**Kick-off: 12 kV feeder panel**

Utilities and factories are renewing their indoor substations. They need a metal-clad medium-voltage switchgear panel with a withdrawable circuit breaker. Each panel feeds one cable from a busbar shared along the row. We plan 2,000 a year, at a factory cost of €9,000 or less with the breaker.

**Ratings**
- 12 kV, 50 Hz, 1,250 A; 42 kV for a minute, 75 kV impulse; 31.5 kA for 4 s, 80 kA peak.
- IEC 62271-200, IP4X. No fluorinated gas.
- Indoors, -5 to 40 °C, with condensation at times.
- An internal arc must not burst doors or covers, and must vent away from people.

**Room**
- Panel pitch in the row 800 mm.
- At most 1,700 mm deep over the handles, 2,650 mm high and 1,000 kg. It is craned in.
- The cable room opens from the front.

**It must mate with**
- Any truck of the customers' standard: six contacts on a grid of 210 x 275 mm, fixed pins of 49 mm, 650 mm over the wheels, 200 mm travel, 15 to 25 mm contact overlap.
- Busbar links 80 mm wide and one 630 mm² cable a phase, from below. Both joints have four M12 bolts on a 40 mm square.
- Control supply 220 V DC, heating supply 230 V AC.

**Safe use**
- The truck moves only with the breaker open, the cable not earthed and the breaker door latched.
- The cable door opens only when the cable is earthed.
- The breaker can be tripped by hand, behind its shut door, with the control supply dead.
- The speed of earthing must not depend on the operator.
- The station's cranks have a radius of 125 mm. No cranking may need more than 200 N.

Bring a layout, the main sizes and an open list of what still has to be tested.

# The design

## What loads the panel

- **Current:** 1,250 A continuously. The fault of 31.5 kA for 4 s heats the copper, and its 80 kA peak throws the bars apart.
- **Arc:** I design doors and covers for 25 kPa, and the roof must open before that.
- **A forced crank:** 200 N x 125 mm = 25 N m. On a 24 x 5 mm screw that becomes about 7 kN, which every lock and stop in the truck's path must bear.
- **Normal racking:** six sliding contacts take about 1.6 kN, an estimate still to be tested.

## Four rooms in an 800 mm pitch

The breaker stands in the middle of the front, on rails 930 mm above the floor. The cable room lies below and behind it, and the busbars are at the top rear. The low-voltage box sits above the breaker door, which the height limit allows. Earthed steel divides the rooms.

Phases stand 210 mm apart. Bars 80 mm wide leave 130 mm of air between them and 145 mm to the side walls.

| Question | Chosen | Rejected, and why |
|---|---|---|
| Breaker's height | Rails over the cable room | A floor truck fills the front of the cable room, which must open there |
| Breaking the arc | Vacuum, with air and resin around it | Oil burns and needs changing; fluorinated gas is barred |
| Moving the truck | Self-locking screw | A lever at 200 N needs 1.6 kN x 200 mm / 200 N = 1.6 m of hand travel, and doesn't hold the truck |
| Doors at 25 kPa | 3 mm sheet with four welded channels | Plain sheet needs √(6 x 1,786 / 140) = 8.7 mm, so 9 mm: 43 kg for the cable door |
| Cubicle | Zinc-coated sheet, riveted | A welded cubicle must be painted whole, which costs more at 2,000 a year |
| Earthing | Springs that pass dead centre | Blades geared to the crank move at the hand's speed |

## Carrying 1,250 A through a plug

The bars are copper, 80 x 10 mm: 1,250 / 800 = 1.6 A/mm². Each 49 mm pin enters a tulip of twelve loose fingers, pressed by two garter springs. The fingers rock on the contact arm, so they follow a truck that stands slightly off line. The flexible link in the pole is the tightest section: 1,250 / (44 x 10) = 2.8 A/mm².

Two resin posts hold each busbar against the 80 kA peak, at an estimated 2.1 kN each. Steel round single phases is slit, or replaced by aluminium, against eddy currents.

## Closing against 3 kN a pole

Each vacuum contact opens 10 mm. Its spring then holds it shut with (76 - 61.5 + 3) mm x 172 N/mm = 3.0 kN. Three poles on 96 mm levers put about 3 x 3.0 x 96 = 860 N m on the main shaft. That shaft is a 30 mm hexagon in broached hubs, so the cross pins only keep the hubs in place.

A closing spring stores the work: (3.0 + 0.9) / 2 kN x 49 mm = about 95 J. A gearmotor or a hand lever charges it. Tripping needs no supply: the door's button works a lever. In the test position that pushes the breaker's own button, and in service it draws a slide onto the latch.

## Locks that feel the real parts

- **Breaker closed:** its drive arm pushes a pin into a slotted bar, so the truck can't travel.
- **Cable earthed:** a bar driven by the blades' shaft raises a bolt behind the truck.
- **Breaker door unlatched:** a pawl stops the plate round the screw's square, which the crank must push back. Once the truck moves, a hook holds the door's latch.
- **Cable door:** a claw holds its latch bar down until the blades are home.

## Letting an arc out upwards

Each high-voltage room has a roof flap with steel bolts on one edge and two M4 nylon bolts opposite. The breaker room's flap is the hardest to open. At 25 kPa its 620 x 140 mm opening gives 2.2 kN, which puts about 1.0 kN on the nylon pair, or 58 MPa. That is near nylon's strength, and dry nylon can hold about 80 MPa: the flap might stay shut up to 25 x 80 / 58 = 34 kPa, more than the doors are made for. Before release, the flaps of the breaker and cable rooms therefore need M3 nylon bolts, which at 1.0 kN / (2 x 5.0 mm²) = 100 MPa would give way at about 20 kPa; the bursting pressure of each room's flap must be tested. The model still has M4 nylon bolts in both flaps.

The same channel stiffens doors and rear covers. At worst it sees about 130 MPa, against a yield of at least 140 MPa. Beyond its ends the bare sheet may yield locally, which the arc test must judge.

## What each family is made of

| Pieces | Material | Process, and what it asks |
|---|---|---|
| Walls, partitions, roof | Galvanised DX51D, mostly 2 and 3 mm | Laser and press brake; bend radius equal to thickness, slits beside short flanges |
| Doors, posts, rear covers | DC01 | The same, welded where needed, then powder coated |
| Interlock plates, truck | S235; S355 at the latch bars and the beam's rib | Laser, bending, zinc plating; the truck's beam is sawn tube |
| Busbars and branches | Copper ETP | Sawn or cut, bent, coated but for the joints |
| Insulators, pole shells | Cast epoxy | Gelated in moulds round their inserts; parting along the axis |
| Tulip fingers, 144,000 a year | Copper ETP, silvered | Stamped; one flat profile |
| Main shaft's levers, rocker, cam | 42CrMo4 | Investment cast, machined at the seats, hardened where they rub |
| Lead screws and their nuts | C45 and bronze CuSn12 | Turned; milled and threaded |
| Door handles | Zinc | Die-cast round a steel spindle |

The cost aim decides three things here. The cubicle uses flat sheet without press tools. One channel serves sixteen places. Both lead screws start from the same 24 mm bar.

## Bought in

Relay, terminals, lamps, gearmotor, solenoids, dampers, clutches, needle bearings, surge arresters, flexible links and fasteners are bought. Two 100 W heaters with a humidity controller deal with condensation.

## Building it

1. Join floor, left wall, partitions, earthing switch and its drive; close with the right wall and rivet.
2. Fit contact boxes, current transformers, bars, cable ends and shutters.
3. Fit rails and interlock, busbar wall, then the wired low-voltage box.
4. Roll in the finished truck and breaker, and hang the equipped doors.
5. Close roof and rear covers; test.

## Against the brief

| Target | Verdict |
|---|---|
| Pitch 800 mm | Met. The right wall's bushing bolts reach into the neighbour's window, so a lone panel measures 809 mm |
| Depth 1,700 mm | Met: 1,535 mm from handle to rear bolt heads |
| Height 2,650 mm | Met: 2,382 mm over the lid's bolts |
| 1,000 kg | 800 kg planned, but the pieces add up to about 900; to be weighed |
| Craned in | Four lugs riveted to the side walls; to be tested |
| 1,250 A at 40 °C | Temperature rise to be tested, first at the flexible link |
| 42 kV and 75 kV | To be tested |
| 31.5 kA for 4 s, 80 kA peak | To be tested. In the earthing switch, the copper bridges between the poles run hottest: 31,500 x √4 / 350 mm² = 180 A√s/mm² |
| Internal arc, rest of IEC 62271-200 | Internal arc not met with M4 nylon bolts in the breaker and cable rooms' flaps; all to be tested |
| IP4X | To be tested; the slits beside flanges are 0.8 mm against the 1 mm probe. Not met at the racking port: beside the screw's square, the lock plate's hole leaves (18.6 - 14) / 2 = 2.3 mm. Before release the port needs a cover, which the model lacks |
| No fluorinated gas | Met: vacuum and air |
| -5 °C and condensation | Heaters fitted; to be tested |
| Truck standard | Sizes met: grid 210 x 275, pins 49, wheels 650, travel 200, overlap 20 mm. "Any truck" is not met: another maker's truck also needs ramps, locks and a hand trip that fit this panel. Before release, the panel's shutter levers, locks and door trip button must be matched to the customers' standard, and the model still lacks this matching; to be tested |
| Link and cable joints | Met: 80 mm bars, four M12 on a 40 mm square. At the two busbar ends that also carry a branch, the link comes with M12 x 50 bolts, since 30 mm of copper and a 14 mm nut are too much for M12 x 40 |
| Cable room from the front | Met: its front door measures 758 x 804 mm |
| Interlocks | Provided for each condition; to be tested under a forced crank |
| Hand trip without supply | Met in the test and service positions: in service the slide turns the latch by about 11 / 90 = 0.12 rad, and 3 / 45 = 0.07 rad frees it |
| Earthing speed | Set by springs; to be tested |
| 200 N on the crank | To be tested. Racking is estimated at 25 N m x 1.6 / 7 = 6 N m, or 46 N. In earthing, drawing the blades off takes an estimated 6.9 kN, close to the limit: 25 N m x 6.9 / 7 = 24.6 N m, or 197 N. That is too near to count as met. The blades' grip and the screw's friction must be measured before release; above 200 N, the nut must push the fork further from the shaft |
| 220 V DC, 230 V AC | Met by the bought devices |
| 2,000 a year | Processes chosen for it; capacity not checked |
| €9,000 | Not costed; served by the three choices above |

**Weak spots I accept:**
- There are about 1,800 pieces to assemble.
- Shaft and frame give way under load, so each pole's contact spring is set by hand.
- Links between panels are fitted on site.
- Cut edges of the outside panels are brushed by hand.

design.py (build123d, millimetres) builds the pieces and their assembly, and ends with product, the parts list, where each made piece names the folder of its shop programs. Part 1 of 11:

FILE: design.py
"""Withdrawable 12 kV 1250 A metal-clad feeder panel.


Sheet work that occurs once is dimensioned from the cubicle's datum (centre line, front of the frame, floor)."""
import math
from collections import namedtuple

from build123d import *


# ---- Cubicle
WIDTH, HEIGHT = 800, 2375
DEPTH, ROOF_Z = 1460, 2300
SHEET, PLATE, FLANGE = 2, 3, 30
RELIEF = 0.8  # the slit beside a short flange; IP4X keeps out a wire of 1 mm
SEAM = 18  # rivet line on a flange, from the face of its sheet
WALL_OUT = WIDTH / 2 - 2  # the rivet heads stay within the panel pitch
WALL = WALL_OUT - PLATE  # the side walls contain an arc without a neighbour's help
OPENING, POST_DEPTH = 335, 40
STRIP_Z, DECK_Z = 809, 904
DECK_TOP = DECK_Z + PLATE
BOX_Z, HEADER_Z = 1672, 2226
BOX_DEPTH, BOX_OPENING, BOX_PLATE_Y = 480, 352, 420
LID_Z = HEIGHT - SHEET
LID_BOLT_X = (-381, 0, 381)
CONTACT_WALL_Y, BUS_FLOOR_Z, BUS_WALL_Y = 720, 1350, 1300
WALL_SEAM_Y, WALL_SEAM_Z = 800, ((40, 790), (940, 1340), (1390, 2260))  # each side is two plates, joined by these flanges
COVER_SPLIT_Z, COVER_SEAT = ROOF_Z / 2, 34
REAR_RAIL_Z = (COVER_SPLIT_Z - 35, COVER_SPLIT_Z + 35)
STIFFENER_W, STIFFENER_H, STIFFENER_L, COVER_STIFFENER_Z = 50, 24, 696, (-440, -150, 150, 440)
REAR_OPENING = WALL_OUT - COVER_SEAT - RELIEF
HATCHES, HATCH_LAP = {"deck": (310, 440, 430, 2), "busbar": (190, 700, 1830, 4)}, 30  # width, length and middle of the openings in the partitions, and bolts a side
BUS_HATCH_X = (-257, 257)
COUPLING_HOLES, PANEL_GAP = [(y, z) for y in (120, 1370) for z in (450, 1400)], WIDTH - 2 * WALL_OUT  # for the screws from panel to panel
FLAP_W, FLAP_LAP = {"breaker": 660, "busbar": 660, "cable": 760}, 20
FLAPS = {"breaker": (520, 712), "busbar": (765, 1255), "cable": (1271, 1454)}  # from and to in y
LUG_Y, LUG_T, LUG_W = (628, 1156), 8, 80  # the front pair carries 3.4 kN each
LUG_HOLES = [(y, z) for y in (-25, 25) for z in (-20, -80)]
TRESTLE_Y, TRESTLE_Z = (1085, 1255), 200  # carries arresters, cleats and earth bar
HEATERS = ((400, 300), (400, 1350))  # y, z on the left wall
SENSOR_AT, SENSOR_HOLES = (220, 560), ((0, -38), (0, 38))  # in the cable compartment
LOOM_Y, LOOM_Z, RISER_Y, RISER_Z = (230, 1370), 878, 1296, (902, 1285)  # the wires along the left wall
SHIELD_W, SHIELD_H, SHIELD_FOOT = 42, 18, 38  # inside their steel covers, and from their middle to the rivets

# ---- Doors and what they carry
DOOR_X, DOOR_W, DOOR_FACE = 7, 758, -28
DOOR_LEFT, DOOR_RIGHT = DOOR_X - DOOR_W / 2, DOOR_X + DOOR_W / 2
DOOR_BACK, TOP_DOOR_BACK = DOOR_FACE + PLATE, DOOR_FACE + SHEET
CABLE_DOOR_Z, BREAKER_DOOR_Z, TOP_DOOR_Z = (18, 822), (895, 1666), (1683, 2242)
HINGE_X, HINGE_Y, HINGE_D, HINGE_L, DOOR_SWING = -384, -20, 16, 60, 110
HINGE_Z = (117, 420, 723, 995, 1275, 1555, 1825, 2115)
WINDOW_W, WINDOW_H, WINDOW_R, WINDOW_Z = 200, 90, 16, (680, 1127)
COMB_PITCH, COMB_HOLE = 30, 25
STIFFENER_X, STIFFENER_Z = -12, ((80, 320, 570, 782), (1015, 1235, 1420, 1620))  # from the hinges to the latch bar
WINDOW_RIM, GASKET_LIP = (WINDOW_W + 56, WINDOW_H + 56, 10), 2
WINDOW_STUDS = [(x, z) for x in (-118, 0, 118) for z in (-63, 63)]
HANDLE_X, HANDLE_Z, HANDLE_W, HANDLE_L, HANDLE_NECK, SPINDLE_SQUARE, SPINDLE_HEAD = 343, (487, 1328), 24, 150, 16, 3.8, 17
LATCH_CRANK, LATCH_X, HOOK_X = 18, 352, 372
LATCH_PLAY = 0.8  # under the heads of the shoulder nuts, for the paint and the welded catch
LATCH_THROW = LATCH_CRANK * math.sin(math.radians(45))
HOOK_Z = ((90, 300, 540, 740), (985, 1170, 1390, 1585))
HOOK_NECK = 28
LATCH_STUD_Z = [[z + 20 for z in hooks] for hooks in HOOK_Z]  # an M8 stud beside each hook
FASCIA_W, FASCIA_H, FASCIA_R, FASCIA_T, FASCIA_Z = 422, 604, 48, 3, 1212
FASCIA_FACE = DOOR_FACE - FASCIA_T
PORT_Y = FASCIA_FACE - 2
BUTTON_X, BUTTON_Z, SYMBOL_Z = (DOOR_X - 50, DOOR_X + 50), 1295, 1329
BUTTON_TIP_D, BUTTON_CAM_Y, BUTTON_SWITCH_Y, BUTTON_SWITCH_PRESS = 4, (21.5, 25), 15.5, 1
BADGE_AT, RATING_AT, WARNING_AT, TAG_AT = (-105, 1459), (-294, 946), (281, 457), (234, 808)
STRIPE_Z, BAND_Z = 1613, 2303
STRIKER_X, CATCH_X, CATCH_Z = (114, 144), 308, (684, 715)
DOG_X, DOG_Z, DOG_TIP = (304, 324), (936, 944), 18  # the tongue on the breaker door's latch bar, which the interlocks feel and hold
LATCH_FACE, LATCH_EDGE, LATCH_ENDS = DOOR_BACK + 0.2, LATCH_X - 14, (HOOK_Z[0][0] - 25, DOG_Z[0] - 5)
STRIKER_LEG_X, STRIKER_SWING, STRIKER_NOSE = 78, 9, 5
STRAP_X, STRAP_Z = -300, ((690, 470), (1380, 1160), (2170, 1960))  # earth studs of each door and of the frame beside it
STRAP_BIGHT = 45  # each strap hangs so far aside, which is its slack for the open door
MAGNET_X, MAGNET_Z = (221, 269), 869
LOCK_AT, RELAY_AT = (316, 2009), (-127, 2041)
RELAY_SCREWS = [(x, z) for x in (-80, 80) for z in (-83, 83)]
ROW_Z, ROW_LABEL_Z, INDICATOR_X = 1825, 1776, -204
CONTROLLER_X, WHITE_X, SWITCH_X, SELECTOR_X, GREEN_X, RED_X = (-91 + 70.5 * k for k in range(6))
MIMIC_X, MIMIC_EARTH_X, MIMIC_W = 95, 196, 10
MIMIC_Z = (2219, 2098, 2007, 1941)  # busbar, breaker, branch, earth
MIMIC_LAMPS = ((MIMIC_X, 2126), (MIMIC_X, 2070), (MIMIC_EARTH_X, 1975))
MIMIC_LABELS = ((143, 2097), (143, 2044), (143, 1952))

# ---- Low-voltage equipment
DIN_Z, DUCT_Z, DIN_L = (2200, 1900), (2050, 1780), 640
DIN_BACK = BOX_PLATE_Y - 2  # the backs of the devices, 5.5 behind the rail's face
MCB_X = [-270 + 36 * k for k in range(5)]
AUX_RELAY_X = [60 + 27.4 * k for k in range(4)]
CIRCUITS = ("direct supply", "mains supply", "currents", "voltages", "controller", "heaters", "relay", "motor", "control", "signals", "earth")  # one terminal block each
TERMINAL_W, TERMINAL_WAYS = 6.2, 8
BLOCK_W = TERMINAL_W * TERMINAL_WAYS
BLOCK_X = [-240 + BLOCK_W * k for k in range(len(CIRCUITS))]
INLET_AT, INLET_HOLE = (330, 1840), 50
SOCKET_AT = (200, 130)
WIRE_HOLE, GROMMET_HOLE = (-365, 22), 32
END_STOPS = [(row[k] + s * (w + 9.5) / 2, z) for row, w, z in ((MCB_X, 35.6, DIN_Z[0]), (AUX_RELAY_X, 27, DIN_Z[0]), (BLOCK_X, BLOCK_W, DIN_Z[1])) for k, s in ((0, -1), (-1, 1))]

# ---- Main circuit
PHASES = (-210, 0, 210)
RAIL_Z = 930
LOWER_Z = RAIL_Z + 280
UPPER_Z = LOWER_Z + 275
STROKE, ENGAGEMENT = 200, 20
CONTACT_D, CONTACT_BORE, CONTACT_L, CONTACT_TIP = 49, 33, 82, 820  # fixed contact 49 for 1250 A
BAR_W, BAR_T, BAR_BEND = 80, 10, 1.5
BAR_HOLES = [(u, v) for u in (-20, 20) for v in (-20, 20)]  # bar end 80: four holes 13.5
BRANCH_Y = CONTACT_TIP + CONTACT_L
SPOUT_Y = CONTACT_WALL_Y + PLATE
SPOUT_DEPTH = BRANCH_Y + BAR_T - SPOUT_Y
FLANGE_BOLTS = [(u, v) for u in (-70, 70) for v in (-70, 70)]  # contact boxes and bushings
BUSES = ((1140, 1640), (1045, 1825), (BRANCH_Y + BAR_T, 2010))  # front face and centre height of L1, L2, L3
BUSHINGS = [(y + 1.5 * BAR_T, z) for y, z in BUSES]  # in line with the links to the next panel, which lap on the busbars' backs
BUSHING_HOLE, BUSHING_BORE, BUSHING_L, BUS_SLEEVE_L, BUS_WINDOW, BUS_RIM, BLANK_T = 140, 96, 125, 145, 88, 22, 5
BUS_CORNERS = ((0, -1, -1), (0, 1, -1), (0, 1, 1), (1, 1, 1), (2, 1, 1), (2, -1, 1), (2, -1, -1), (1, -1, -1))  # round the three flanges: bushing, side in y, side in z
BUS_X = (PHASES[0] - BAR_W / 2, PHASES[2] + BAR_W / 2)
BUS_POST_X, BUS_POST_L = (-90, 90), [BUS_WALL_Y - PLATE - BAR_T - y for y, _ in BUSES[:2]]  # L1 and L2 stand off the rear wall; L3 has the short posts, off the front one
BUS_POSTS = [(Vector(x, y + BAR_T * (s > 0), z), Vector(0, s, 0), BUS_POST_L[k % 2]) for k, ((y, z), s) in enumerate(zip(BUSES, (1, 1, -1))) for x in BUS_POST_X]  # head, way to the foot, length
CHANNEL_W, CHANNEL_H, CHANNEL_T, CHANNEL_Z, HAT_FOOT = 80, 50, 4, (1385, 2285), 25
CT_Y, CT_W, CT_L, CT_H, CT_TERMINAL, CT_AXIS, CT_CORE_Y = 1125, 150, 250, 240, 90, 110, (-30, 30)
CT_BASE_T, CT_BASE_HOLES = 8, [(x, y) for x in (-88, 88) for y in (-80, 80)]
CT_Z = BUS_FLOOR_Z - CT_BASE_T - CT_H
CT_FEET = [(x, y) for x in (-50, 50) for y in (-100, 100)]
CT_NOSE, SECONDARY_Z, SECONDARY_X = CT_L / 2 + 20, CT_H - 20, ((-30, 30), (-10, 10))  # the terminals of each core look at the rear cover
PRIMARY_D, CORE_D, CORE_W, TERMINAL_T = 32, (70, 110), 45, 30
INSERTS = {6: (12, 18, 14), 10: (18, 28, 20), 12: (20, 40, 27), 16: (30, 44, 26)}  # by thread: outside, length, depth of the thread
RESIN_FLANGE = 32
DROP_Y, DROP_END = 1260, 610  # the cable bar's upright leg
LUG_Z = DROP_END + 40
CABLE_Y, CABLE_D, CLEAT_Z = 1294, 50, 160
EARTH_TERMINAL_X, EARTH_INLET_AT = (-370, -330, 330, 370), (1066, CLEAT_Z)  # a bar end 40 at each end of the earth bar, and the grommet for its link 40 x 10
POST_L, POST_FEET = 130, ((0, -18), (0, 18))
POST_BEAM_Y = DROP_Y + BAR_T + POST_L
ARRESTER_Y, ARRESTER_H = 1160, 240

# ---- Earthing switch
SOCKET_X, SOCKET_Z = 365, 866
EARTH_Y, EARTH_THROW, EARTH_RUN, BLADE_REACH = 1020, 50, 62.5, 220  # the nut runs so far above the shaft, and so far to each side
EARTH_Z = SOCKET_Z - EARTH_THROW
SCREW_D, SCREW_PITCH, NUT_L, EARTH_NUT_L = 24, 5, 40, 56  # Tr 24 x 5 on both lead screws
YOKE_Y = (EARTH_Y - EARTH_RUN - EARTH_NUT_L / 2, EARTH_Y + EARTH_RUN + EARTH_NUT_L / 2)
SMALL_BUSH_D, FRONT_BUSH, YOKE_T = 25, (16, 22), 8  # yoke and cheeks are cut from the same plate
YOKE_Z, YOKE_RELIEF = (SOCKET_Z - 23, SOCKET_Z + 50), 10  # a slot frees each bent leg from the foot above it
YOKE_FOOT, YOKE_RIVET_EDGE = (500, 130), 12  # the foot spreads the screw's tilting moment over the side wall
YOKE_FOOT_AT = (WALL_SEAM_Y + 20 + YOKE_FOOT[0] / 2, YOKE_Z[1] + YOKE_RELIEF + YOKE_FOOT[1] / 2)
CHEEK_X, CHEEK_PLAY = WALL - YOKE_T, 0.4  # at each end of shaft and toggle bar, for the scatter of the cubicle's width
BLADE_BOLTS, BLADE_CLAMP, BLADE_T, KNIFE_T, KNIFE_L, KNIFE_FOOT = (42, 72), 165, 6, 10, 60, 8
BLADE_FACE, KNIFE_W, KNIFE_SOLE, KNIFE_HOLES = KNIFE_T / 2 + BLADE_T, 40, (74, 56), ((-24, 0), (24, 0))
BRIDGE_W, BRIDGE_T, BRIDGE_Y = 70, 5, (-20, 30)  # the copper links from pole to pole
DISC_STACK_L = 5.2  # four discs, 6.2 free: 1.1 kN on each pair of blades
LUGS = {"Braid lug": (10.5, 28, 4, 55, 19, 15.5), "Screen lug": (10.5, 19, 3, 34, 12, 8.2), "Strap lug": (6.4, 10, 1.7, 18, 5.5, 3.8)}  # hole, palm, its thickness, reach, barrel, bore
HEX_FLATS, HEX_Y, PORT_BORE, PORT_L = 13, (25, 44), 28.5, 58  # the rod's end lies behind the blocking pin
PORT_D, PORT_COLLAR, PORT_PADLOCK_Y = 32, 19, -11  # the collar stands out so far, and a padlock goes through its sides
FLAG_HOLE, FLAG_HOLE_Z = 8, SOCKET_Z - 27
VANE_X, VANE_T, VANE_AT, VANE_FEELER, VANE_SWING = 378, 4, (110, 822), (86, FLAG_HOLE_Z - 7), 5.7
FORK_X, FORK_T, FORK_L, FORK_W, LOST_MOTION, DEAD_CENTRE = 328, 8, 102, 52, 54, 50
DRIVE_PIN_D, DRIVE_PIN_SEAT, NUT_FACE = 22, (20, 16), FORK_X + FORK_T + 0.1  # the nut's pin, and diameter and length of its shank
DRIVE_PIN_SHANK = DRIVE_PIN_SEAT[0] + 0.04
PIN_REACH, FORK_FLANK = math.hypot(EARTH_RUN, EARTH_THROW), math.degrees(math.atan2(EARTH_RUN, EARTH_THROW))
TOGGLE_X, TOGGLE_CRANK, TOGGLE_NECK, TOGGLE_Z = (-292, 292), 60, 54, EARTH_Z - 300
TOGGLE_PIN, LOCK_PIN = ((EARTH_Y - TOGGLE_CRANK * math.sin(math.radians(a)), EARTH_Z - TOGGLE_CRANK * math.cos(math.radians(a))) for a in (DEAD_CENTRE, 45))
BUFFER_AT, BUFFER_STROKE, BUFFER_SEAT = (FORK_X + FORK_T / 2, EARTH_Y + 40, EARTH_Z - FORK_W / 2), 16, (-56, -46)
TOGGLE_L = math.dist(TOGGLE_PIN, (EARTH_Y, TOGGLE_Z))
TOGGLE_LEAN = math.degrees(math.asin((EARTH_Y - TOGGLE_PIN[0]) / TOGGLE_L))
TOGGLE_WAY = Vector(0, TOGGLE_PIN[0] - EARTH_Y, TOGGLE_PIN[1] - TOGGLE_Z).normalized()
TOGGLE_SEAT, EYE_D, EYE_L, EYE_T = (40, 10), 24, 36, 6  # the seat's length and height on the toggle bar
RACK_TURN, EARTH_TURN = 360 * STROKE / SCREW_PITCH, 360 * 2 * EARTH_RUN / SCREW_PITCH

# ---- Interlock between earthing switch, cable door and truck
LOCK_BAR_X, LOCK_BAR_T, LOCK_BAR_Z = 246, 6, (790, 840)
LOCK_FACE, LOCK_TRAVEL = LOCK_BAR_X + LOCK_BAR_T / 2, 2 * (EARTH_Y - LOCK_PIN[0])
LOCK_GUIDES, LOCK_EYE = ((310, 810), (490, 810)), (530, 810)
CARRIER_X, CARRIER_T = LOCK_FACE + 0.1, 6
CLAW_AT, CLAW_TAIL, CLAW_HEEL, CLAW_SWING = (125, LOCK_BAR_Z[1] + 11), 110, 10, 15
CATCH_PIN, CATCH_LEG_X, CATCH_T = (40, 755), LOCK_FACE + 3, 6
LOCK_STEP_Y, LOCK_ARM_Y = 153, 127  # the step clears the claw's tail in the last 3 mm of the travel
BOLT_Y, BOLT_D, BOLT_LIFT, BOLT_GUIDE_Z = 455, 14, 12, (870, RAIL_Z)
BOLT_Z, BOLT_COLLAR = LOCK_BAR_Z[1] - BOLT_LIFT, 11
LIMIT_REACH, LIMIT_AXIS, LIMIT_DEPTH, LIMIT_TRAVEL, LIMIT_PRESS = 21, 12.5, 30, 6, 3  # position switch to EN 50047
EARTH_LIMIT_AT = (235, 804)
MAGNET_Y, MAGNET_STROKE, PLUNGER_X, BLOCKING_L = 20, 10, 285, 63.5

# ---- Shutters
SHUTTER_Y, SHUTTER_H, SHUTTER_TRAVEL = 693, 124, 130
GUIDE_X, GUIDE_Y, SLIDER_H = 320, 679, 100
GUIDE_TOP = UPPER_Z + SLIDER_H / 2 + SHUTTER_TRAVEL
SHOE_X, LEVER_X, TIP_ROLLER_D, LEVER_STOP = 340, 346.2, 20, (18, 18.1)
PADLOCK_D, PADLOCK_AT, HASP_RIVET_Y = 8, (-31, 36), (580, 598)  # a padlock through a shutter's own shoe and its hasp keeps it shut
BALL_BUSH, SHOE_HOLES = (12, 21, 30), ((0, -15), (0, 15))  # bore, outside and length
BALL_BUSH_SEAT = BALL_BUSH[1] - 0.02
LEVER_Y, LEVER_L, ROLLER_ARM, ROLLER_D = 250, 400, 110, 24
ROLLER_L, RAMP_T = 24, 8  # anywhere in the truck's side play, the roller clears the breaker's side and stays on its ramp
LEVER_Z = {-1: 1030, 1: 1090}  # the left lever lifts the upper shutter, the right one draws the lower down
SHUTTER_Z = {-1: UPPER_Z, 1: LOWER_Z}
RAMP_ANGLE, RAMP_RISE = 33, 35.5
RAMP_BOLTS = {-1: ((160, 1020), (215, 1020)), 1: ((160, 1100), (215, 1100))}

# ---- Truck: 650 over the wheels, body 600 x 370 x 45, beam 652, 685 over the tongues
PORT_Z = 956
TRUCK_Y, TRUCK_L, TRUCK_W, TRUCK_H = 75, 370, 600, 45
TRUCK_Z = RAIL_Z + 4
TRUCK_TOP = TRUCK_Z + TRUCK_H
WHEEL_D, TRACK, WHEEL_Y = 36, 650, (105, 420)
WHEEL_FLANGE_D, WHEEL_FLANGE_T, GAUGE_PLAY = 56, 4, 1  # a side; any truck runs in any panel
WHEEL_Z = RAIL_Z + WHEEL_D / 2
BEAM_Y, BEAM_L, TONGUE_SPAN, TONGUE_TRAVEL = 50, 652, 685, 17
RIB_L, RIB_MIDDLE, RIB_Y, RIB_T = 590, 120, 15, 6
TONGUE_Y, TONGUE_W = (BEAM_Y + TRUCK_Y) / 2, 20
TONGUE_SPRING_X, SPRING_SEAT_D, SPRING_SEAT = (38, 90), 16.5, 3
GRIP_X, GRIP_SPAN, GRIP_D, GRIP_HOLE, GRIP_R, GRIP_Y, GRIP_WEB = 230, 80, 10, 11, 15, (2, -44), 4
GRIP_SCREW_HOLE = 5.8  # ISO 273 coarse: seats and holes take up the scatter of the bent grip's span
GRIP_SLOT, GRIP_SLOTS = (GRIP_D + TONGUE_TRAVEL + 0.1, GRIP_D + 0.3), [s * (GRIP_X + (u * GRIP_SPAN - TONGUE_TRAVEL) / 2) for s in (-1, 1) for u in (-1, 1)]
RACK_NUT_Y, RACK_THREAD_Y, LEDGE_X, LEDGE_T = 106, 85, 240, 6
TRUCK_BOLTS = [(x, y) for x in (-260, 260) for y in (125, 400)]
TRAY_FLOOR = TRUCK_Z + PLATE
SQUARE, SQUARE_Y, SQUARE_D, JOURNAL_Y = 14, (20, 35), 18, 37.5  # the racking crank's square, and the round that it is cut from
LOCK_PLATE_Y, LOCK_PLATE_T, LOCK_PLATE_PINS = SQUARE_Y[0], 4, ((-28, 0), (28, 0))
LOCK_PLATE_TRAVEL = JOURNAL_Y - LOCK_PLATE_T - LOCK_PLATE_Y
CUP_X, CUP_D, CUP_BORE, CUP_FLOOR = 102, 20, 12, 18  # the tongue locks
LOCKING_HEAD, LOCKING_STEM, LOCKING_HOLE, LOCKING_TRAVEL = (30, 52), 6, 12.5, 7.5
TONGUE_SLOT, TONGUE_SLOT_END = LOCKING_STEM + 1, CUP_X + TONGUE_TRAVEL + 1 - GRIP_X
PAWL_X, PAWL_Y, PAWL_T, PAWL_SOLE, PAWL_DROP = 140, 31, 6, 21, 6.5  # pivot, its seat, thickness, height over the screw, degrees
DOOR_HOOK_X, DOOR_HOOK_AT, DOOR_HOOK_T, DOOR_HOOK_W, DOOR_HOOK_SWING = 310, (14, 1005), 6, 16, 25  # the lock of the door's latch bar
EARTH_RAIL_X, EARTH_RAIL_Y, EARTH_RAIL_W, EARTH_SHOE_Y = -215, (360, 660), 30, 350

# ---- Breaker
CASE_X, CASE_Y, CASE_TOP, CASE_T = 320, (80, 250), 1500, 4
FRONT_Y, LIFTING_HOLES = 62, ((215, 1460), (410, 1040))
DOOR_HOOK_TAIL, DOOR_HOOK_STOP = (FRONT_Y - DOOR_HOOK_W / 2 - DOOR_HOOK_AT[0], 70), (27, 5.5)  # from its pivot: the tip that the breaker's front pushes, and the stop pin
POLE_Y, POLE_Z, POLE_D, POLE_H = 370, 1070, 128, 525  # the rim keeps 125 of air between heat sink and shutter
POLE_FEET = [(x, y) for x in (-44, 44) for y in (-44, 44)]
POLE_LOWER, POLE_UPPER, TERMINAL_FACE = LOWER_Z - POLE_Z, UPPER_Z - POLE_Z, 70
BOTTLE_D, BOTTLE_Z, STEM_D, STEM_END, DISC_D, DISC_T = 88, (225, 375), 28, 190, 58, 8
CONTACT_PLANE, GAP, WIPE, BELLOWS_L = 315, 10, 5.75, 56  # the wipe includes the give of shaft and frame, the play and the drop onto the latch
BOTTLE_BORE, CAP_H, CAP_T, CAP_HOLE = 76, 10, 1.5, 36
STEM_FLATS, STEM_FLAT_L = 24, 47
BELLOWS_Z, BELLOWS_D = BOTTLE_Z[0] - CAP_H + CAP_T, (38, 50)
POLE_BAR_W, POLE_BAR_R = 50, 4
LINK_FACE, LINK_W, LINK_T, LINK_LOOP, LINK_FOOT = 36, 44, 10, (-34, -41), 18
POLE_BORE, LINER_H = ((46, 0), (43, BOTTLE_Z[0] - CAP_H - 10)), 105
HOSE_AT, BOSS_D, BOSS_PROUD, COLLAR_L, COLLAR_R = (-250, 150), 86, 6, 40, ((25.5, 26), (35, 34))  # the resin round each terminal: the collar's bore and outside, at root and mouth
TULIP_TIP, TULIP_L, TULIP_FLOOR, FINGERS = CONTACT_TIP + ENGAGEMENT - STROKE, 93, 18, 12  # the floor is the arm's end; like the places below, it is counted from the fingers' heels
FINGER_T, FINGER_R, HEEL_Y, LAND_Y, GARTER_Y, GARTER_D, GARTER_SEAT = 6, (25.5, 36), 7, (77, 87), (15, 75), 7, 33.5
CAGE_Y, CAGE_D, CAGE_FLOOR, ARM_D, ARM_GROOVE = (24, 56), (44, 64), 27.5, 45, (39, 8.4)  # the groove's root and width
TULIP_Y = TULIP_TIP - TULIP_L
ARM_L = TULIP_Y + TULIP_FLOOR - POLE_Y - TERMINAL_FACE
FORK_Z, FORK_D, WIPE_WASHER_T, WIPE_SPRING_L = 1030, 20, 3.5, 61.5
PULL_ROD_Z = FORK_Z + FORK_D / 2 + WIPE_WASHER_T + WIPE_SPRING_L - POLE_Z
STUD_FLATS, STUD_L = 17, 39
CONE_D, CONE_T = {12: 29, 16: 32}, {12: 3, 16: 2.8}  # the conical washers, by thread
PULL_ROD_L, SKIRT_L = STEM_END - LINK_T - CONE_T[12] - STUD_L - PULL_ROD_Z, 42
WIPE_ANCHOR, WIPE_THREAD, WIPE_STACK = 28, (82, 115), WIPE_SPRING_L + FORK_D + 2 * WIPE_WASHER_T
MAIN = (274, FORK_Z)  # shaft centres as y, z
CAM, MOTOR, ROCKER, ROLLER = (165, 1330), (165, 1420), (230, 1275), (165, 1275)
CLOSE_SHAFT = (98, 1326)
PADDLE_Y, PADDLE_T = CLOSE_SHAFT[0], 8
HALF_SHAFT_D, NOTCH_R, LATCH_TILT, FINGER_SOLE = 16, 1, 25, 1.1
LATCH_ARM, LATCH_DROP, LATCHED, LATCH_LAP, LATCH_W = 135, 33, 15.6, 3, 12  # rocker's pivot to latch roller to trip axle, a right angle when the rocker has swung so far
TRIP_AXLE = tuple(Vector(ROCKER) + Vector(-LATCH_ARM, -LATCH_DROP).rotate(Axis.Z, LATCHED))[:2]
OPEN_ROLLER = Vector(ROCKER) - Vector(LATCH_ARM, 0) - Vector(TRIP_AXLE)
LATCH_ROLLER, NEEDLES = (8, 24, 15, 19), (18, 24, 12)  # bore, outside and width; for a track roller, also the diameter of its end washers
LATCH_ASIDE = LATCHED + math.degrees(math.atan2(OPEN_ROLLER.X, OPEN_ROLLER.Y) + math.asin((LATCH_ROLLER[1] / 2 + LATCH_LAP) / OPEN_ROLLER.length))
TRIP_AXLE_D, NEEDLE_SEAT, AXLE_JOURNAL_D, LATCH_PIN_D = NEEDLES[0] - 0.02, NEEDLES[1] - 0.05, 9.94, LATCH_ROLLER[0] - 0.06
DRIVE_ARM = MAIN[0] - ROLLER[0]
CAM_BASE, CAM_W, CAM_ROLLER, CAM_BORE, CAM_HUB_D, CAM_PIN_D = 39, 13, (12, 32, 15, 26), 25, 40, 8
ROLLER_PIN_D, ROCKER_BORE = 11.99, 20.05
CAM_LIFT, CAM_CLOSED, CAM_DROP = (GAP + WIPE) * DRIVE_ARM / (POLE_Y - MAIN[0]), 130, 142
CAM_SLOPES = ((2, 0), (20, 39), (38, 5), (70, 4.1), (100, 2.4), (128, 0))  # degrees, and mm of lift a radian: steep across the gap, shallow in the wipe
MECH_X = {-1: BUTTON_X[0] - 13, 1: BUTTON_X[1] + 13}  # inner faces of the mechanism plates
MODULE, GEAR_TEETH, PINION_TEETH, GEAR_X, GEAR_W, PINION_W, BACKLASH = 2, 72, 18, 78, 15, 16, 0.1
CRANK_THROW, CRANK_PAST, POST_REACH, CRANK_REACH, PIN_NECK_R = 25, 16, 23, 34, 2.2
POST_R, POST_NECK_R, CLOSING_POST_R, CRANK_POST_R, CLOSING_NECK_R = 8, 6, 11, 13, 8
SHEAVE_R, SHEAVE_RIM, SHEAVE_W, SHEAVE_GROOVE = 18, 21.5, 14, 11
TOMMY_D = {POST_R: 6, CLOSING_POST_R: 8, CRANK_POST_R: 8}
FLYWHEEL_D, FLYWHEEL_W, PIN_WAY = 150, 12, 9
CRANK_PIN = (CAM[0] - CRANK_THROW * math.sin(math.radians(CRANK_PAST)), CAM[1] + CRANK_THROW * math.cos(math.radians(CRANK_PAST)))
CLOSING_ANCHOR, OPENING_ANCHOR = (CRANK_PIN[0], 1073), (ROLLER[0], 1220)
STAYS = ((205, FORK_Z + 24), (105, 1430))  # the lower one stops the main shaft when it opens
STAY_HOLE = 8.2  # close, so that the rocker's pivot can't shift
COIL_Y, COIL_Z = {-1: 143, 1: 132}, {-1: TRIP_AXLE[1] - 45, 1: CLOSE_SHAFT[1] + 30}
TRIP_COIL_W, TRIP_COIL_L, TRIP_COIL_HOLES, RUN_UP = 36, 58, ((-20, 0), (20, 0)), 2
COIL_X = {-1: MECH_X[-1] + TRIP_COIL_W / 2, 1: BUTTON_X[1]}
RETURN_Y, RETURN_Z = 140, {-1: TRIP_AXLE[1] - 72, 1: CLOSE_SHAFT[1] + 50}
TRIP_NECK = Vector(BUTTON_X[0], *TRIP_AXLE) + Vector(0, PADDLE_Y - TRIP_AXLE[0], RETURN_Z[-1] - TRIP_AXLE[1]).rotate(Axis.X, -LATCH_ASIDE)
TRIP_ANCHOR = Vector(BUTTON_X[0], RETURN_Y, RETURN_Z[-1])
BLOCK_AT, BLOCK_T, BLOCK_REACH, BLOCK_SWING, BLOCK_EYE, BLOCK_SPRING_L = (135, 1283), 4, 33.3, 26, (14, 6), 38
BLOCK_HOOK = (BLOCK_AT[0] + BLOCK_EYE[0], BLOCK_AT[1] + BLOCK_EYE[1])
BLOCK_ANCHOR = (BLOCK_HOOK[0], BLOCK_HOOK[1] - BLOCK_SPRING_L)
FLAG_Z, BUTTON_TRAVEL, COIL_STROKE = WINDOW_Z[1], 10, 7
TRIP_STROKE = COIL_STROKE + RUN_UP
TRIP_LEVER_X, TRIP_LEVER_AT, TRIP_T, TRIP_LEG_H, TRIP_PAD_Y = -27, (38, 1000), 4, 22, FRONT_Y - 13.5  # the hand trip
TRIP_SLIDE_Y, TRIP_SLIDE_Z, TRIP_SLIDE_TRAVEL, TRIP_TAIL = 184, (1030, 1200), 13, (100, 18)
SLIDE_HOOK, SLIDE_ANCHOR = (207, 1090), (207, 1140)
FEELER_ROD_AT, FEELER_ROD_D, FEELER_ROD_Z, FEELER_ROD_LIFT = (MECH_X[-1] - CASE_T - 10, CLOSE_SHAFT[0] + 8), 10, (958, CLOSE_SHAFT[1] - 26.5), 9  # the closing lock
ROD_GUIDE_Z, ROD_GUIDE_HOLES, ROD_CLIP_Z = (1012, 1282), ((-12, 0), (12, 0)), (975, 1020)
OPENING_X = MECH_X[1] + CASE_T + POST_REACH
DRIVE_ARM_X, ROCKER_X, FINGER_X, CRANK_X = (29, OPENING_X + POST_REACH, -188), 7, -28, -82
CLOSING_X = CRANK_X - CRANK_REACH
TAPPET_X, TAPPET_W, TAPPET_PLAY, TAPPET_Z, TAPPET_GUIDE_Z = DRIVE_ARM_X[0] + 6, 16, 0.25, (MAIN[1] + 18, ROLLER[1] - 12), (1085, 1185)
CAM_X, ROCKER_END = ROCKER_X - CAM_W / 2, TAPPET_X + TAPPET_W / 2  # the cam has 2 mm a side in the rocker's fork, against 0.9 of end float
ROCKER_HUB = MECH_X[1] - 0.4 - ROCKER_X
LATCH_HUB_X = (MECH_X[-1] + 0.4, ROCKER_X + LATCH_W / 2)
MAIN_FLATS, HUB_D, JOURNAL_D, JOURNAL_PIN, ARM_T, ARM_W, ARM_TIP_D = 30, 50, 42, 14, 12, 28, 36  # the hexagon carries 880 N m, for 3 kN on each contact
SEAT_FLATS, SEAT_RELIEF = MAIN_FLATS + 0.04, 1.5
BEARING_T, BEARING_BOLT_AT, BEARING_PIN_AT = 8, ((-36, 12), (36, -12)), ((-36, -16), (36, 16))
CLUTCH, FREEWHEEL = (CAM_BORE, 32, 20), (35, 72, 17)  # bore, outside and width
CAM_SHAFT_D, FREEWHEEL_SEAT, SLEEVE_BORE = CAM_BORE - 0.02, FREEWHEEL[0] + 0.02, CAM_BORE + 0.04  # h6, n6, F7
CLUTCH_SEAT, GEAR_BORE = (sizes[1] - 0.03 for sizes in (CLUTCH, FREEWHEEL))  # N6
LEVER_FOOT, LEVER_HUB_D, HAND_REACH, HAND_SWING = GEAR_X + FREEWHEEL[2] + 0.2, 88, 110, 24  # the lever that charges the spring by hand
HAND_SLOT = (HAND_REACH - 4) * math.sin(math.radians(HAND_SWING / 2)) + 5 * math.cos(math.radians(HAND_SWING / 2)) + 4
RATCHET_X, RATCHET_W, RATCHET_R, RATCHET_TEETH, SLEEVE_COLLAR_D = 127.8, 6, (24, 30), 10, 42
FLYWHEEL_X = RATCHET_X + RATCHET_W + 0.2
CAM_SHAFT_END, CHARGE_FLAG_X, CHARGE_FLAG_HOLES = FLYWHEEL_X + FLYWHEEL_W + 2, FLYWHEEL_X + FLYWHEEL_W, ((-52, -12), (-52, 12))
NOSE_TURN, DRIVE_PAWL_AT, DRIVE_PAWL_LIFT = -28, (31, 50), 9  # charged: where the drive pawl's nose stands, its pivot in a frame turned so far, and the degrees that it is lifted
DRIVE_PAWL_EYE, PAWL_SPRING_TURN, PAWL_SPRING_X = (0.5, -22), 138, FLYWHEEL_X - 12.1  # the spring's pin on the pawl, from its pivot, and the way from there to its pin on the flywheel
LIFTER_REACH, LIFTER_TURN, LIFTER_D = 84, 55, 26
NOSE_R, NOSE_ANGLE = 44, 135  # the crank's nose stops the motor
INDEX_X, INDEX_Z, INDEX_W, INDEX_T, INDEX_END = DRIVE_ARM_X[1] + ARM_T / 2, TRAY_FLOOR + LIMIT_AXIS, 24, 6, ROLLER[0] + STROKE + 15
INDEX_PIN_TOP = MAIN[1] - ARM_TIP_D / 2
INDEX_GUIDE_TOP, INDEX_FEET = INDEX_PIN_TOP - 36, ((-19, 0), (19, 0))
DAMPER_Z, DAMPER_STROKE, DAMPER_SEAT = MAIN[1] + ARM_TIP_D / 2, 5, (1122, 1128)  # the contacts fly free for the first 6 mm
AUX_AT, AUX_PLUNGER_Y, AUX_STROKE = (DRIVE_ARM_X[2] + ARM_T / 2, 1145), 210, 12
NOSE_WAY = Vector(0, math.cos(math.radians(NOSE_ANGLE)), math.sin(math.radians(NOSE_ANGLE)))

SIDES = (-1, 1)
X, Y, Z = Vector(1, 0, 0), Vector(0, 1, 0), Vector(0, 0, 1)
CUT = Mode.SUBTRACT
CLEARANCE = {3: 3.4, 4: 4.5, 5: 5.5, 6: 6.6, 8: 9, 10: 11, 12: 13.5, 16: 17.5}
PITCH = {3: 0.5, 4: 0.7, 5: 0.8, 6: 1, 8: 1.25, 10: 1.5, 12: 1.75, 16: 2}
TAP_DRILL = {3: 2.5, 4: 3.3, 5: 4.2, 6: 5, 8: 6.8, 10: 8.5, 12: 10.2, 16: 14}
RIVET_D, RIVET_HOLE, STOP_WASHER_T = 4.8, 5, 4
PIVOT_L = 6.5  # the fulcrum screws' shoulder, for levers of 6 mm plate as rolled
COUNTERSINK = 2.24  # in diameters, ISO 10642
CLINCH_NUTS = {6: (8.7, 11, 4), 8: (10.5, 12.7, 5.5)}  # hole, body, height
Limit = namedtuple("Limit", "seat way plunger pressed")
LIMITS = {
    "earthed": Limit(Vector(CARRIER_X + CARRIER_T, *EARTH_LIMIT_AT), X, -Y, 0),
    "test position": Limit(Vector(212, TRUCK_Y + LIMIT_REACH - LIMIT_PRESS, TRAY_FLOOR), Z, -Y, LIMIT_PRESS),
    "service position": Limit(Vector(175, INDEX_END - STROKE - LIMIT_REACH + LIMIT_PRESS, TRAY_FLOOR), Z, Y, 0),
    "spring charged": Limit(Vector(MECH_X[-1] - CASE_T, *CAM) + NOSE_WAY * (NOSE_R + LIMIT_REACH - LIMIT_PRESS), -X, -NOSE_WAY, LIMIT_PRESS),
    **{f"{name} button": Limit(Vector(x, BUTTON_SWITCH_Y, BUTTON_Z + BUTTON_TIP_D / 2 + LIMIT_REACH - BUTTON_SWITCH_PRESS), Y, -Z, BUTTON_SWITCH_PRESS)
       for name, x in zip(("trip", "closing"), BUTTON_X)},
}


# ======== Features. Each adds to the open BuildPart, or cuts it. A sketch square to x is in (y, z), to y in (x, z), to z in (x, y).
PLANES = {"x": (Plane.YZ, X), "y": (Plane.XZ, Y), "z": (Plane.XY, Z)}


def raise_sketch(sketch, axis, start, end, mode=Mode.ADD, draft=0):
    plane, way = PLANES[axis]
    way_out = way * math.copysign(1, end - start)
    faces = (Pos(way * start) * (plane * sketch)).faces()
    extrude(Sketch([f if f.normal_at().dot(way_out) > 0 else -f for f in faces]), amount=abs(end - start), dir=way_out, taper=draft, mode=mode)


def outline(corners):
    """A polygon; a third number rounds that corner."""
    with BuildSketch(mode=Mode.PRIVATE) as sketch:
        with BuildLine():
            Polyline([c[:2] for c in corners], close=True)
        make_face()
        for u, v, radius in (c for c in corners if len(c) == 3):
            fillet(sketch.vertices().sort_by_distance((u, v, 0))[0], radius)
    return sketch.sketch


def prism(axis, corners, start, end, mode=Mode.ADD, draft=0):
    raise_sketch(outline(corners), axis, start, end, mode, draft)


def block(x0, x1, y0, y1, z0, z1, mode=Mode.ADD):
    with Locations(((x0 + x1) / 2, (y0 + y1) / 2, (z0 + z1) / 2)):
        Box(abs(x1 - x0), abs(y1 - y0), abs(z1 - z0), mode=mode)


def pad(axis, w, h, r, start, end, centres=((0, 0),), mode=Mode.ADD, draft=0):
    """Rectangles with corners of radius r, or slots where r is half the width."""
    with BuildSketch(mode=Mode.PRIVATE) as sketch, Locations(*centres):
        if 2 * r >= min(w, h):
            SlotOverall(max(w, h), min(w, h), rotation=0 if w > h else 90)
        elif r:
            RectangleRounded(w, h, r)
        else:
            Rectangle(w, h)
    raise_sketch(sketch.sketch, axis, start, end, mode, draft)


def rod(axis, d, start, end, centres=((0, 0),), mode=Mode.ADD, draft=0):
    with BuildSketch(mode=Mode.PRIVATE) as sketch, Locations(*centres):
        Circle(d / 2)
    raise_sketch(sketch.sketch, axis, start, end, mode, draft)


def bore(axis, d, start, end, centres=((0, 0),)):
    rod(axis, d, start, end, centres, CUT)


def blind_thread(axis, d, mouth, end, centres=((0, 0),)):
    """A tapped hole, and two pitches of its core hole beyond."""
    bore(axis, d, mouth, end, centres)
    bore(axis, TAP_DRILL[d], end, end + math.copysign(2 * PITCH[d], end - mouth), centres)


def stud_end(d, shoulder, tip):
    """The profile of a threaded end, from the relief at its shoulder to the axis."""
    pitch, way = PITCH[d], math.copysign(1, tip - shoulder)
    root = d / 2 - 0.8 * pitch
    return [(root, shoulder), (root, shoulder + way * 2 * pitch), (d / 2, shoulder + way * 2 * pitch), (d / 2, tip - way * 0.8 * pitch), (root, tip), (0, tip)]


def hexagon(axis, flats, start, end, centres=((0, 0),), mode=Mode.ADD, turn=30):
    with BuildSketch(mode=Mode.PRIVATE) as sketch, Locations(*centres):
        RegularPolygon(flats / 2, 6, major_radius=False, rotation=turn)
    raise_sketch(sketch.sketch, axis, start, end, mode)


def turned(axis, profile, mode=Mode.ADD):
    """Revolves a profile of (radius, place along the axis)."""
    plane, line = {"x": (Plane.YX, Axis.X), "y": (Plane.XY, Axis.Y), "z": (Plane.XZ, Axis.Z)}[axis]
    revolve(plane * outline(profile), line, mode=mode)


def folded(axis, line, t, start, end, inside=1):
    """Sheet bent at an inside radius of so many thicknesses. The line is one face; the metal lies to its left (to its right if t is negative)."""
    points = [Vector(*p) for p in line]
    runs = [(b - a).normalized() for a, b in zip(points, points[1:])]
    near, far = [], []
    for point, before, after in zip(points, runs[:1] + runs, runs + runs[-1:]):
        across = point + Z.cross(before + after) * (t / (1 + before.dot(after)))
        turn = before.cross(after).Z * t
        radii = ((), ()) if abs(turn) < 1e-9 else (((inside + 1) * abs(t),), (inside * abs(t),))[::1 if turn > 0 else -1]
        near.append((point.X, point.Y, *radii[0]))
        far.append((across.X, across.Y, *radii[1]))
    prism(axis, near + far[::-1], start, end)


def pan(axis, face, t, u, v, flanges, closed=False):
    """A sheet square to the axis, from face to face + t, over u and v outside, with flanges on the side of t.
    flanges: {"-x": height, or (height, from, to) for a short one}; closed: the legs meet at the corners."""
    names, bend, way = [a for a in "xyz" if a != axis], 2 * abs(t), math.copysign(1, t)
    over = dict(zip(names, (u, v)))
    flat = {a: (lo + bend * ("-" + a in flanges), hi - bend * ("+" + a in flanges)) for a, (lo, hi) in over.items()}
    flat[axis] = (face, face + t)
    block(*flat["x"], *flat["y"], *flat["z"])
    for (sign, across), size in flanges.items():
        along, out = names[names[0] == across], 1 if sign == "+" else -1
        height, start, end = size if isinstance(size, tuple) else (size, *flat[along])
        edge, tip = over[across][out > 0], face + way * height
        line = [(edge - out * (bend + 1), face), (edge, face), (edge, tip)]
        folded(along, line if across < axis else [p[::-1] for p in line], t * out * (1 if across < axis else -1), start, end)
        if closed:
            more = bend - 0.3 if across == names[0] else abs(t) - 0.3
            leg = {axis: (face + way * bend, tip), across: (edge, edge - out * abs(t)), along: (start - more, end + more)}
            block(*leg["x"], *leg["y"], *leg["z"])


def polar(radius, degrees):
    return radius * math.cos(math.radians(degrees)), radius * math.sin(math.radians(degrees))


def bearing_angle(start, end):
    return math.degrees(math.atan2(end[1] - start[1], end[0] - start[0]))


def swung(corners, degrees):
    """The corners of an outline, turned about its origin."""
    c, s = polar(1, degrees)
    return [(u * c - v * s, u * s + v * c, *radius) for u, v, *radius in corners]


def spread(first, last, count):
    return [first + (last - first) * k / (count - 1) for k in range(count)]


def around(centres, pattern):
    return [(a + u, b + v) for a, b in centres for u, v in pattern]


def round_bushings(half):
    return [(BUSHINGS[k][0] + u * half, BUSHINGS[k][1] + v * half) for k, u, v in BUS_CORNERS]


def round_hatch(name):
    w, h, middle, count = HATCHES[name]
    return [(s * (w + HATCH_LAP) / 2, v) for s in SIDES for v in spread(middle - h / 2, middle + h / 2, count)]


def facing(point, way, across=None):
    """The place of a piece whose own z points that way, and its own x across."""
    return Plane(point, x_dir=across if across is not None else Y if abs(way.X) > 0.5 else X, z_dir=way).location


# ======== Fastenings. A row gives its fasteners their places, and the pieces that it passes through their holes.
Fix = namedtuple("Fix", "copy piece point way hole depth")
FIXES = []


def row(piece, way, points, hole=0, depth=0):
    """Fasteners whose heads seat at the points and look that way."""
    first = sum(f.piece == piece for f in FIXES) + 1
    fixes = [Fix(f"{piece}-{k}", piece, Vector(p), way, hole, depth) for k, p in enumerate(points, first)]
    FIXES.extend(fixes)
    return fixes


def rivets(grip, way, points):
    return row(f"Rivet grip {grip}", way, points, RIVET_HOLE, grip)


def wall_rivets(t, spots, sides=SIDES):
    """Rivets from outside, through the side walls into a piece t thick, at (y, z)."""
    return [f for s in sides for f in rivets(PLATE + t, X * s, [(s * WALL_OUT, y, z) for y, z in spots])]


def bolts(d, length, way, points, kind="Bolt"):
    return row(f"{kind} M{d}x{length}", way, points, CLEARANCE[d], length)


def nuts(d, screws, grip):
    return [n for f in screws for n in row(f"Nut M{d}", -f.way, [f.point - f.way * grip], CLEARANCE[d], grip)]


def clinch_nuts(screws, grip, d=6):
    return [n for f in screws for n in row(f"Clinch nut M{d}", -f.way, [f.point - f.way * grip], CLINCH_NUTS[d][0], grip)]


def cone_washers(d, screws):
    """One under each of these heads."""
    return [n for f in screws for n in row(f"Conical washer M{d}", f.way, [f.point - f.way * CONE_T[d]])]


def inserts(screws, grip):
    return [n for f in screws for n in row("Insert", f.way, [f.point - f.way * grip])]


def pins(d, length, way, centres):
    return row(f"Spring pin {d}x{length}", way, [Vector(c) + way * (length / 2) for c in centres], d, length)


def lugs(piece, screws, toward):
    """The places of lugs that lie under these heads or nuts, with their barrels that way."""
    return [facing(f.point - f.way * LUGS[piece][2], f.way, toward) for f in screws]


def pierce(*rows, d=None):
    """Cuts the holes of these rows; d where they are tapped."""
    add([Solid.make_cylinder((d or f.hole) / 2, f.depth, Plane(f.point, z_dir=-f.way)) for fixes in rows for f in fixes], mode=CUT)


# Cubicle but for the lid and bushing bolts
FLOOR_RIVETS = wall_rivets(PLATE, [(y, SEAM) for y in spread(100, 1420, 6)])
SEAM_RIVETS = rivets(6, -Y, [(s * (WALL_OUT - SEAM), WALL_SEAM_Y - PLATE, z) for s in SIDES for z0, z1 in WALL_SEAM_Z for z in spread(z0 + 30, z1 - 30, 3)])
POST_RIVETS = wall_rivets(PLATE, [(22, z) for z in spread(60, 1620, 7)])
DUCT_RIVETS = wall_rivets(SHEET, [(POST_DEPTH + SEAM, z) for z in spread(100, 1600, 4)])
STRIP_RIVETS = [f for s in SIDES for f in rivets(6, X * -s, [(s * (OPENING - PLATE), 24, z) for z in (835, 882)])]
DECK_RIVETS = wall_rivets(PLATE, [(y, DECK_Z + SEAM) for y in spread(100, 640, 4)])
DECK_FRONT_RIVETS = rivets(6, Z, [(x, 25, DECK_TOP) for x in spread(-180, 180, 3)])
DECK_REAR_RIVETS = rivets(6, -Y, [(x, CONTACT_WALL_Y - PLATE, DECK_Z + SEAM) for x in spread(-240, 240, 4)])
CONTACT_WALL_RIVETS = wall_rivets(PLATE, [(CONTACT_WALL_Y + SEAM, z) for z in spread(930, 2230, 6)])
BUS_FLOOR_RIVETS = wall_rivets(PLATE, [(y, BUS_FLOOR_Z + SEAM) for y in spread(780, 1240, 5)])
BUS_FRONT_RIVETS = rivets(6, -Y, [(x, CONTACT_WALL_Y, BUS_FLOOR_Z + SEAM) for x in spread(-360, 360, 4)])
BUS_REAR_RIVETS = rivets(6, Y, [(x, BUS_WALL_Y, BUS_FLOOR_Z + SEAM) for x in spread(-360, 360, 4)])
BUS_WALL_RIVETS = wall_rivets(PLATE, [(BUS_WALL_Y - SEAM, z) for z in spread(1420, 2230, 4)])
VENT_WALL_RIVETS = wall_rivets(SHEET, [(BOX_DEPTH + SEAM, z) for z in spread(1710, 2230, 3)])
ROOF_RIVETS = wall_rivets(PLATE, [(y, ROOF_Z - SEAM) for y in spread(540, 1420, 6)])
REAR_RAIL_RIVETS = wall_rivets(PLATE, [(DEPTH - 24, COVER_SPLIT_Z + z) for z in (-15, 15)])
TRESTLE_RIVETS = wall_rivets(PLATE, [(y, TRESTLE_Z - SEAM) for y in (TRESTLE_Y[0] + 25, TRESTLE_Y[1] - 25)])
POST_BEAM_RIVETS = wall_rivets(PLATE, [(POST_BEAM_Y + SEAM, EARTH_Z + z) for z in (-30, 0, 30)])
CHEEK_RIVETS = wall_rivets(YOKE_T, [(EARTH_Y + y, z) for y in (-35, 35) for z in spread(TOGGLE_Z, EARTH_Z - 20, 3)])
YOKE_FOOT_HOLES = [(u * (YOKE_FOOT[0] / 2 - YOKE_RIVET_EDGE), v * (YOKE_FOOT[1] / 2 - YOKE_RIVET_EDGE)) for u in SIDES for v in SIDES]
YOKE_RIVETS = wall_rivets(YOKE_T, [(EARTH_Y + y, SOCKET_Z + 38) for y in spread(-60, 60, 4)] + around([YOKE_FOOT_AT], YOKE_FOOT_HOLES), [1])
PIVOT_RIVETS = [f for s in SIDES for f in wall_rivets(4, around([(LEVER_Y, LEVER_Z[s])], [(y, z) for y in (-52, 52) for z in (-13, 13)]), [s])]
HEATER_RIVETS = wall_rivets(SHEET, around(HEATERS, [(0, -85), (0, 85)]), [-1])
SENSOR_RIVETS = wall_rivets(SHEET, around([SENSOR_AT], SENSOR_HOLES), [-1])
LUG_RIVETS = wall_rivets(LUG_T, around([(y, ROOF_Z) for y in LUG_Y], LUG_HOLES))
HASP_RIVETS = [f for s in SIDES for f in wall_rivets(PLATE, [(y, SHUTTER_Z[s] + PADLOCK_AT[1]) for y in HASP_RIVET_Y], [s])]
LOOM_RIVETS = wall_rivets(SHEET, [(y, LOOM_Z - SHIELD_FOOT) for y in spread(LOOM_Y[0] + 60, LOOM_Y[1] - 60, 3)], [-1])

RISER_RIVETS = wall_rivets(SHEET, [(RISER_Y - SHIELD_FOOT, z) for z in (RISER_Z[0] + 60, RISER_Z[1] - 60)], [-1])
WALL_RIVETS = (FLOOR_RIVETS + POST_RIVETS + DUCT_RIVETS + DECK_RIVETS + CONTACT_WALL_RIVETS + BUS_FLOOR_RIVETS + BUS_WALL_RIVETS + VENT_WALL_RIVETS + ROOF_RIVETS
               + REAR_RAIL_RIVETS + TRESTLE_RIVETS + POST_BEAM_RIVETS + CHEEK_RIVETS + YOKE_RIVETS + PIVOT_RIVETS + HEATER_RIVETS + LUG_RIVETS + HASP_RIVETS
               + SENSOR_RIVETS + LOOM_RIVETS + RISER_RIVETS)
COVER_HOLES = [(x, z) for x in (-378, 378) for z in COVER_STIFFENER_Z], [(x, s * (COVER_SPLIT_Z / 2 - SEAM)) for s in SIDES for x in (-300, 0, 300)]
COVER_Z = (COVER_SPLIT_Z / 2, 3 * COVER_SPLIT_Z / 2)
COVER_BOLTS = [bolts(8, 16, Y, [(x, DEPTH + PLATE, z) for x, z in around([(0, z) for z in COVER_Z], holes)]) for holes in COVER_HOLES]  # their teeth bite through the paint
COVER_NUTS, COVER_EDGE_NUTS = (clinch_nuts(screws, 2 * PLATE, 8) for screws in COVER_BOLTS)
DECK_HATCH_BOLTS = bolts(6, 12, Z, [(x, y, DECK_TOP + PLATE) for x, y in round_hatch("deck")])
BUS_HATCH_BOLTS = bolts(6, 12, Y, [(x, BUS_WALL_Y + PLATE, z) for x, z in around([(x, 0) for x in BUS_HATCH_X], round_hatch("busbar"))])
FLAP_BOLTS = bolts(6, 12, Z, [(x, y0 + 12, ROOF_Z + 1) for y0, _ in FLAPS.values() for x in spread(-300, 300, 4)])
BURST_BOLTS = bolts(4, 10, Z, [(x, y1 - 12, ROOF_Z + 1) for _, y1 in FLAPS.values() for x in (-200, 200)], "Nylon bolt")
GLAND_STUDS = row("Clinch stud M6x25", Z, [(x, CABLE_Y + y, 0) for x in (-300, 0, 300) for y in (-85, 85)])
GLAND_NUTS = row("Nut M6", Z, [f.point + Z * 2 * PLATE for f in GLAND_STUDS], 6, 2 * PLATE)
BLANK_BOLTS = bolts(6, 12, X, [(BLANK_T - WALL, y, z) for y, z in round_bushings(BUS_WINDOW + BUS_RIM / 2)])
END_COVER_SCREWS = bolts(6, 16, X, [(WALL_OUT + SHEET, f.point.Y, f.point.Z) for f in BLANK_BOLTS], "Button screw")
END_COVER_NUTS = nuts(6, END_COVER_SCREWS, SHEET + PLATE)
COUPLING_SCREWS = [f for s in SIDES for f in bolts(6, 16, X * s, [(s * WALL_OUT, y, z) for y, z in COUPLING_HOLES], "Button screw")]  # on a lone panel they shut their holes
COUPLING_PADS = row("Stop washer", X, [(-WALL, y, z) for y, z in COUPLING_HOLES])  # parked inside; in a row they go between the walls
COUPLING_NUTS = nuts(6, COUPLING_SCREWS[:4], PLATE + STOP_WASHER_T) + nuts(6, COUPLING_SCREWS[4:], PLATE)
RAIL_BOLTS = bolts(8, 25, Z, [(s * 274, y, DECK_TOP + PLATE) for s in SIDES for y in spread(120, 620, 3)])
RAIL_NUTS = nuts(8, RAIL_BOLTS[:3], 2 * PLATE) + nuts(8, RAIL_BOLTS[3:], 2 * PLATE + CARRIER_T)
MAGNET_SCREWS = bolts(4, 10, -Y, [(x, 0, MAGNET_Z) for x in MAGNET_X], "Button screw")

# Low-voltage box
BOX_RIVETS = wall_rivets(SHEET, [(y, BOX_Z + SEAM) for y in spread(60, 420, 3)] + [(BOX_DEPTH - SEAM, z) for z in spread(1740, 2320, 3)]
                         + [(SEAM + 4, z) for z in (2265, 2335)] + [(BOX_PLATE_Y + SEAM, z) for z in (1780, 2260)])
BOX_BACK_RIVETS = rivets(4, -Z, [(x, BOX_DEPTH - SEAM, BOX_Z) for x in spread(-300, 300, 3)])
LINTEL_RIVETS = rivets(4, -Z, [(x, SEAM, BOX_Z - SHEET) for x in spread(-280, 280, 3)])
BOX_BOLTS = bolts(8, 16, Z, [(s * 372, y, BOX_Z + SHEET) for s in SIDES for y in (120, 360)])
BOX_NUTS = nuts(8, BOX_BOLTS, SHEET + PLATE)
LID_BOLTS = bolts(6, 12, Z, [(x, y if x else (SEAM + 2 if y < BOX_DEPTH / 2 else BOX_DEPTH - SEAM), HEIGHT) for x in LID_BOLT_X for y in (60, 420)])
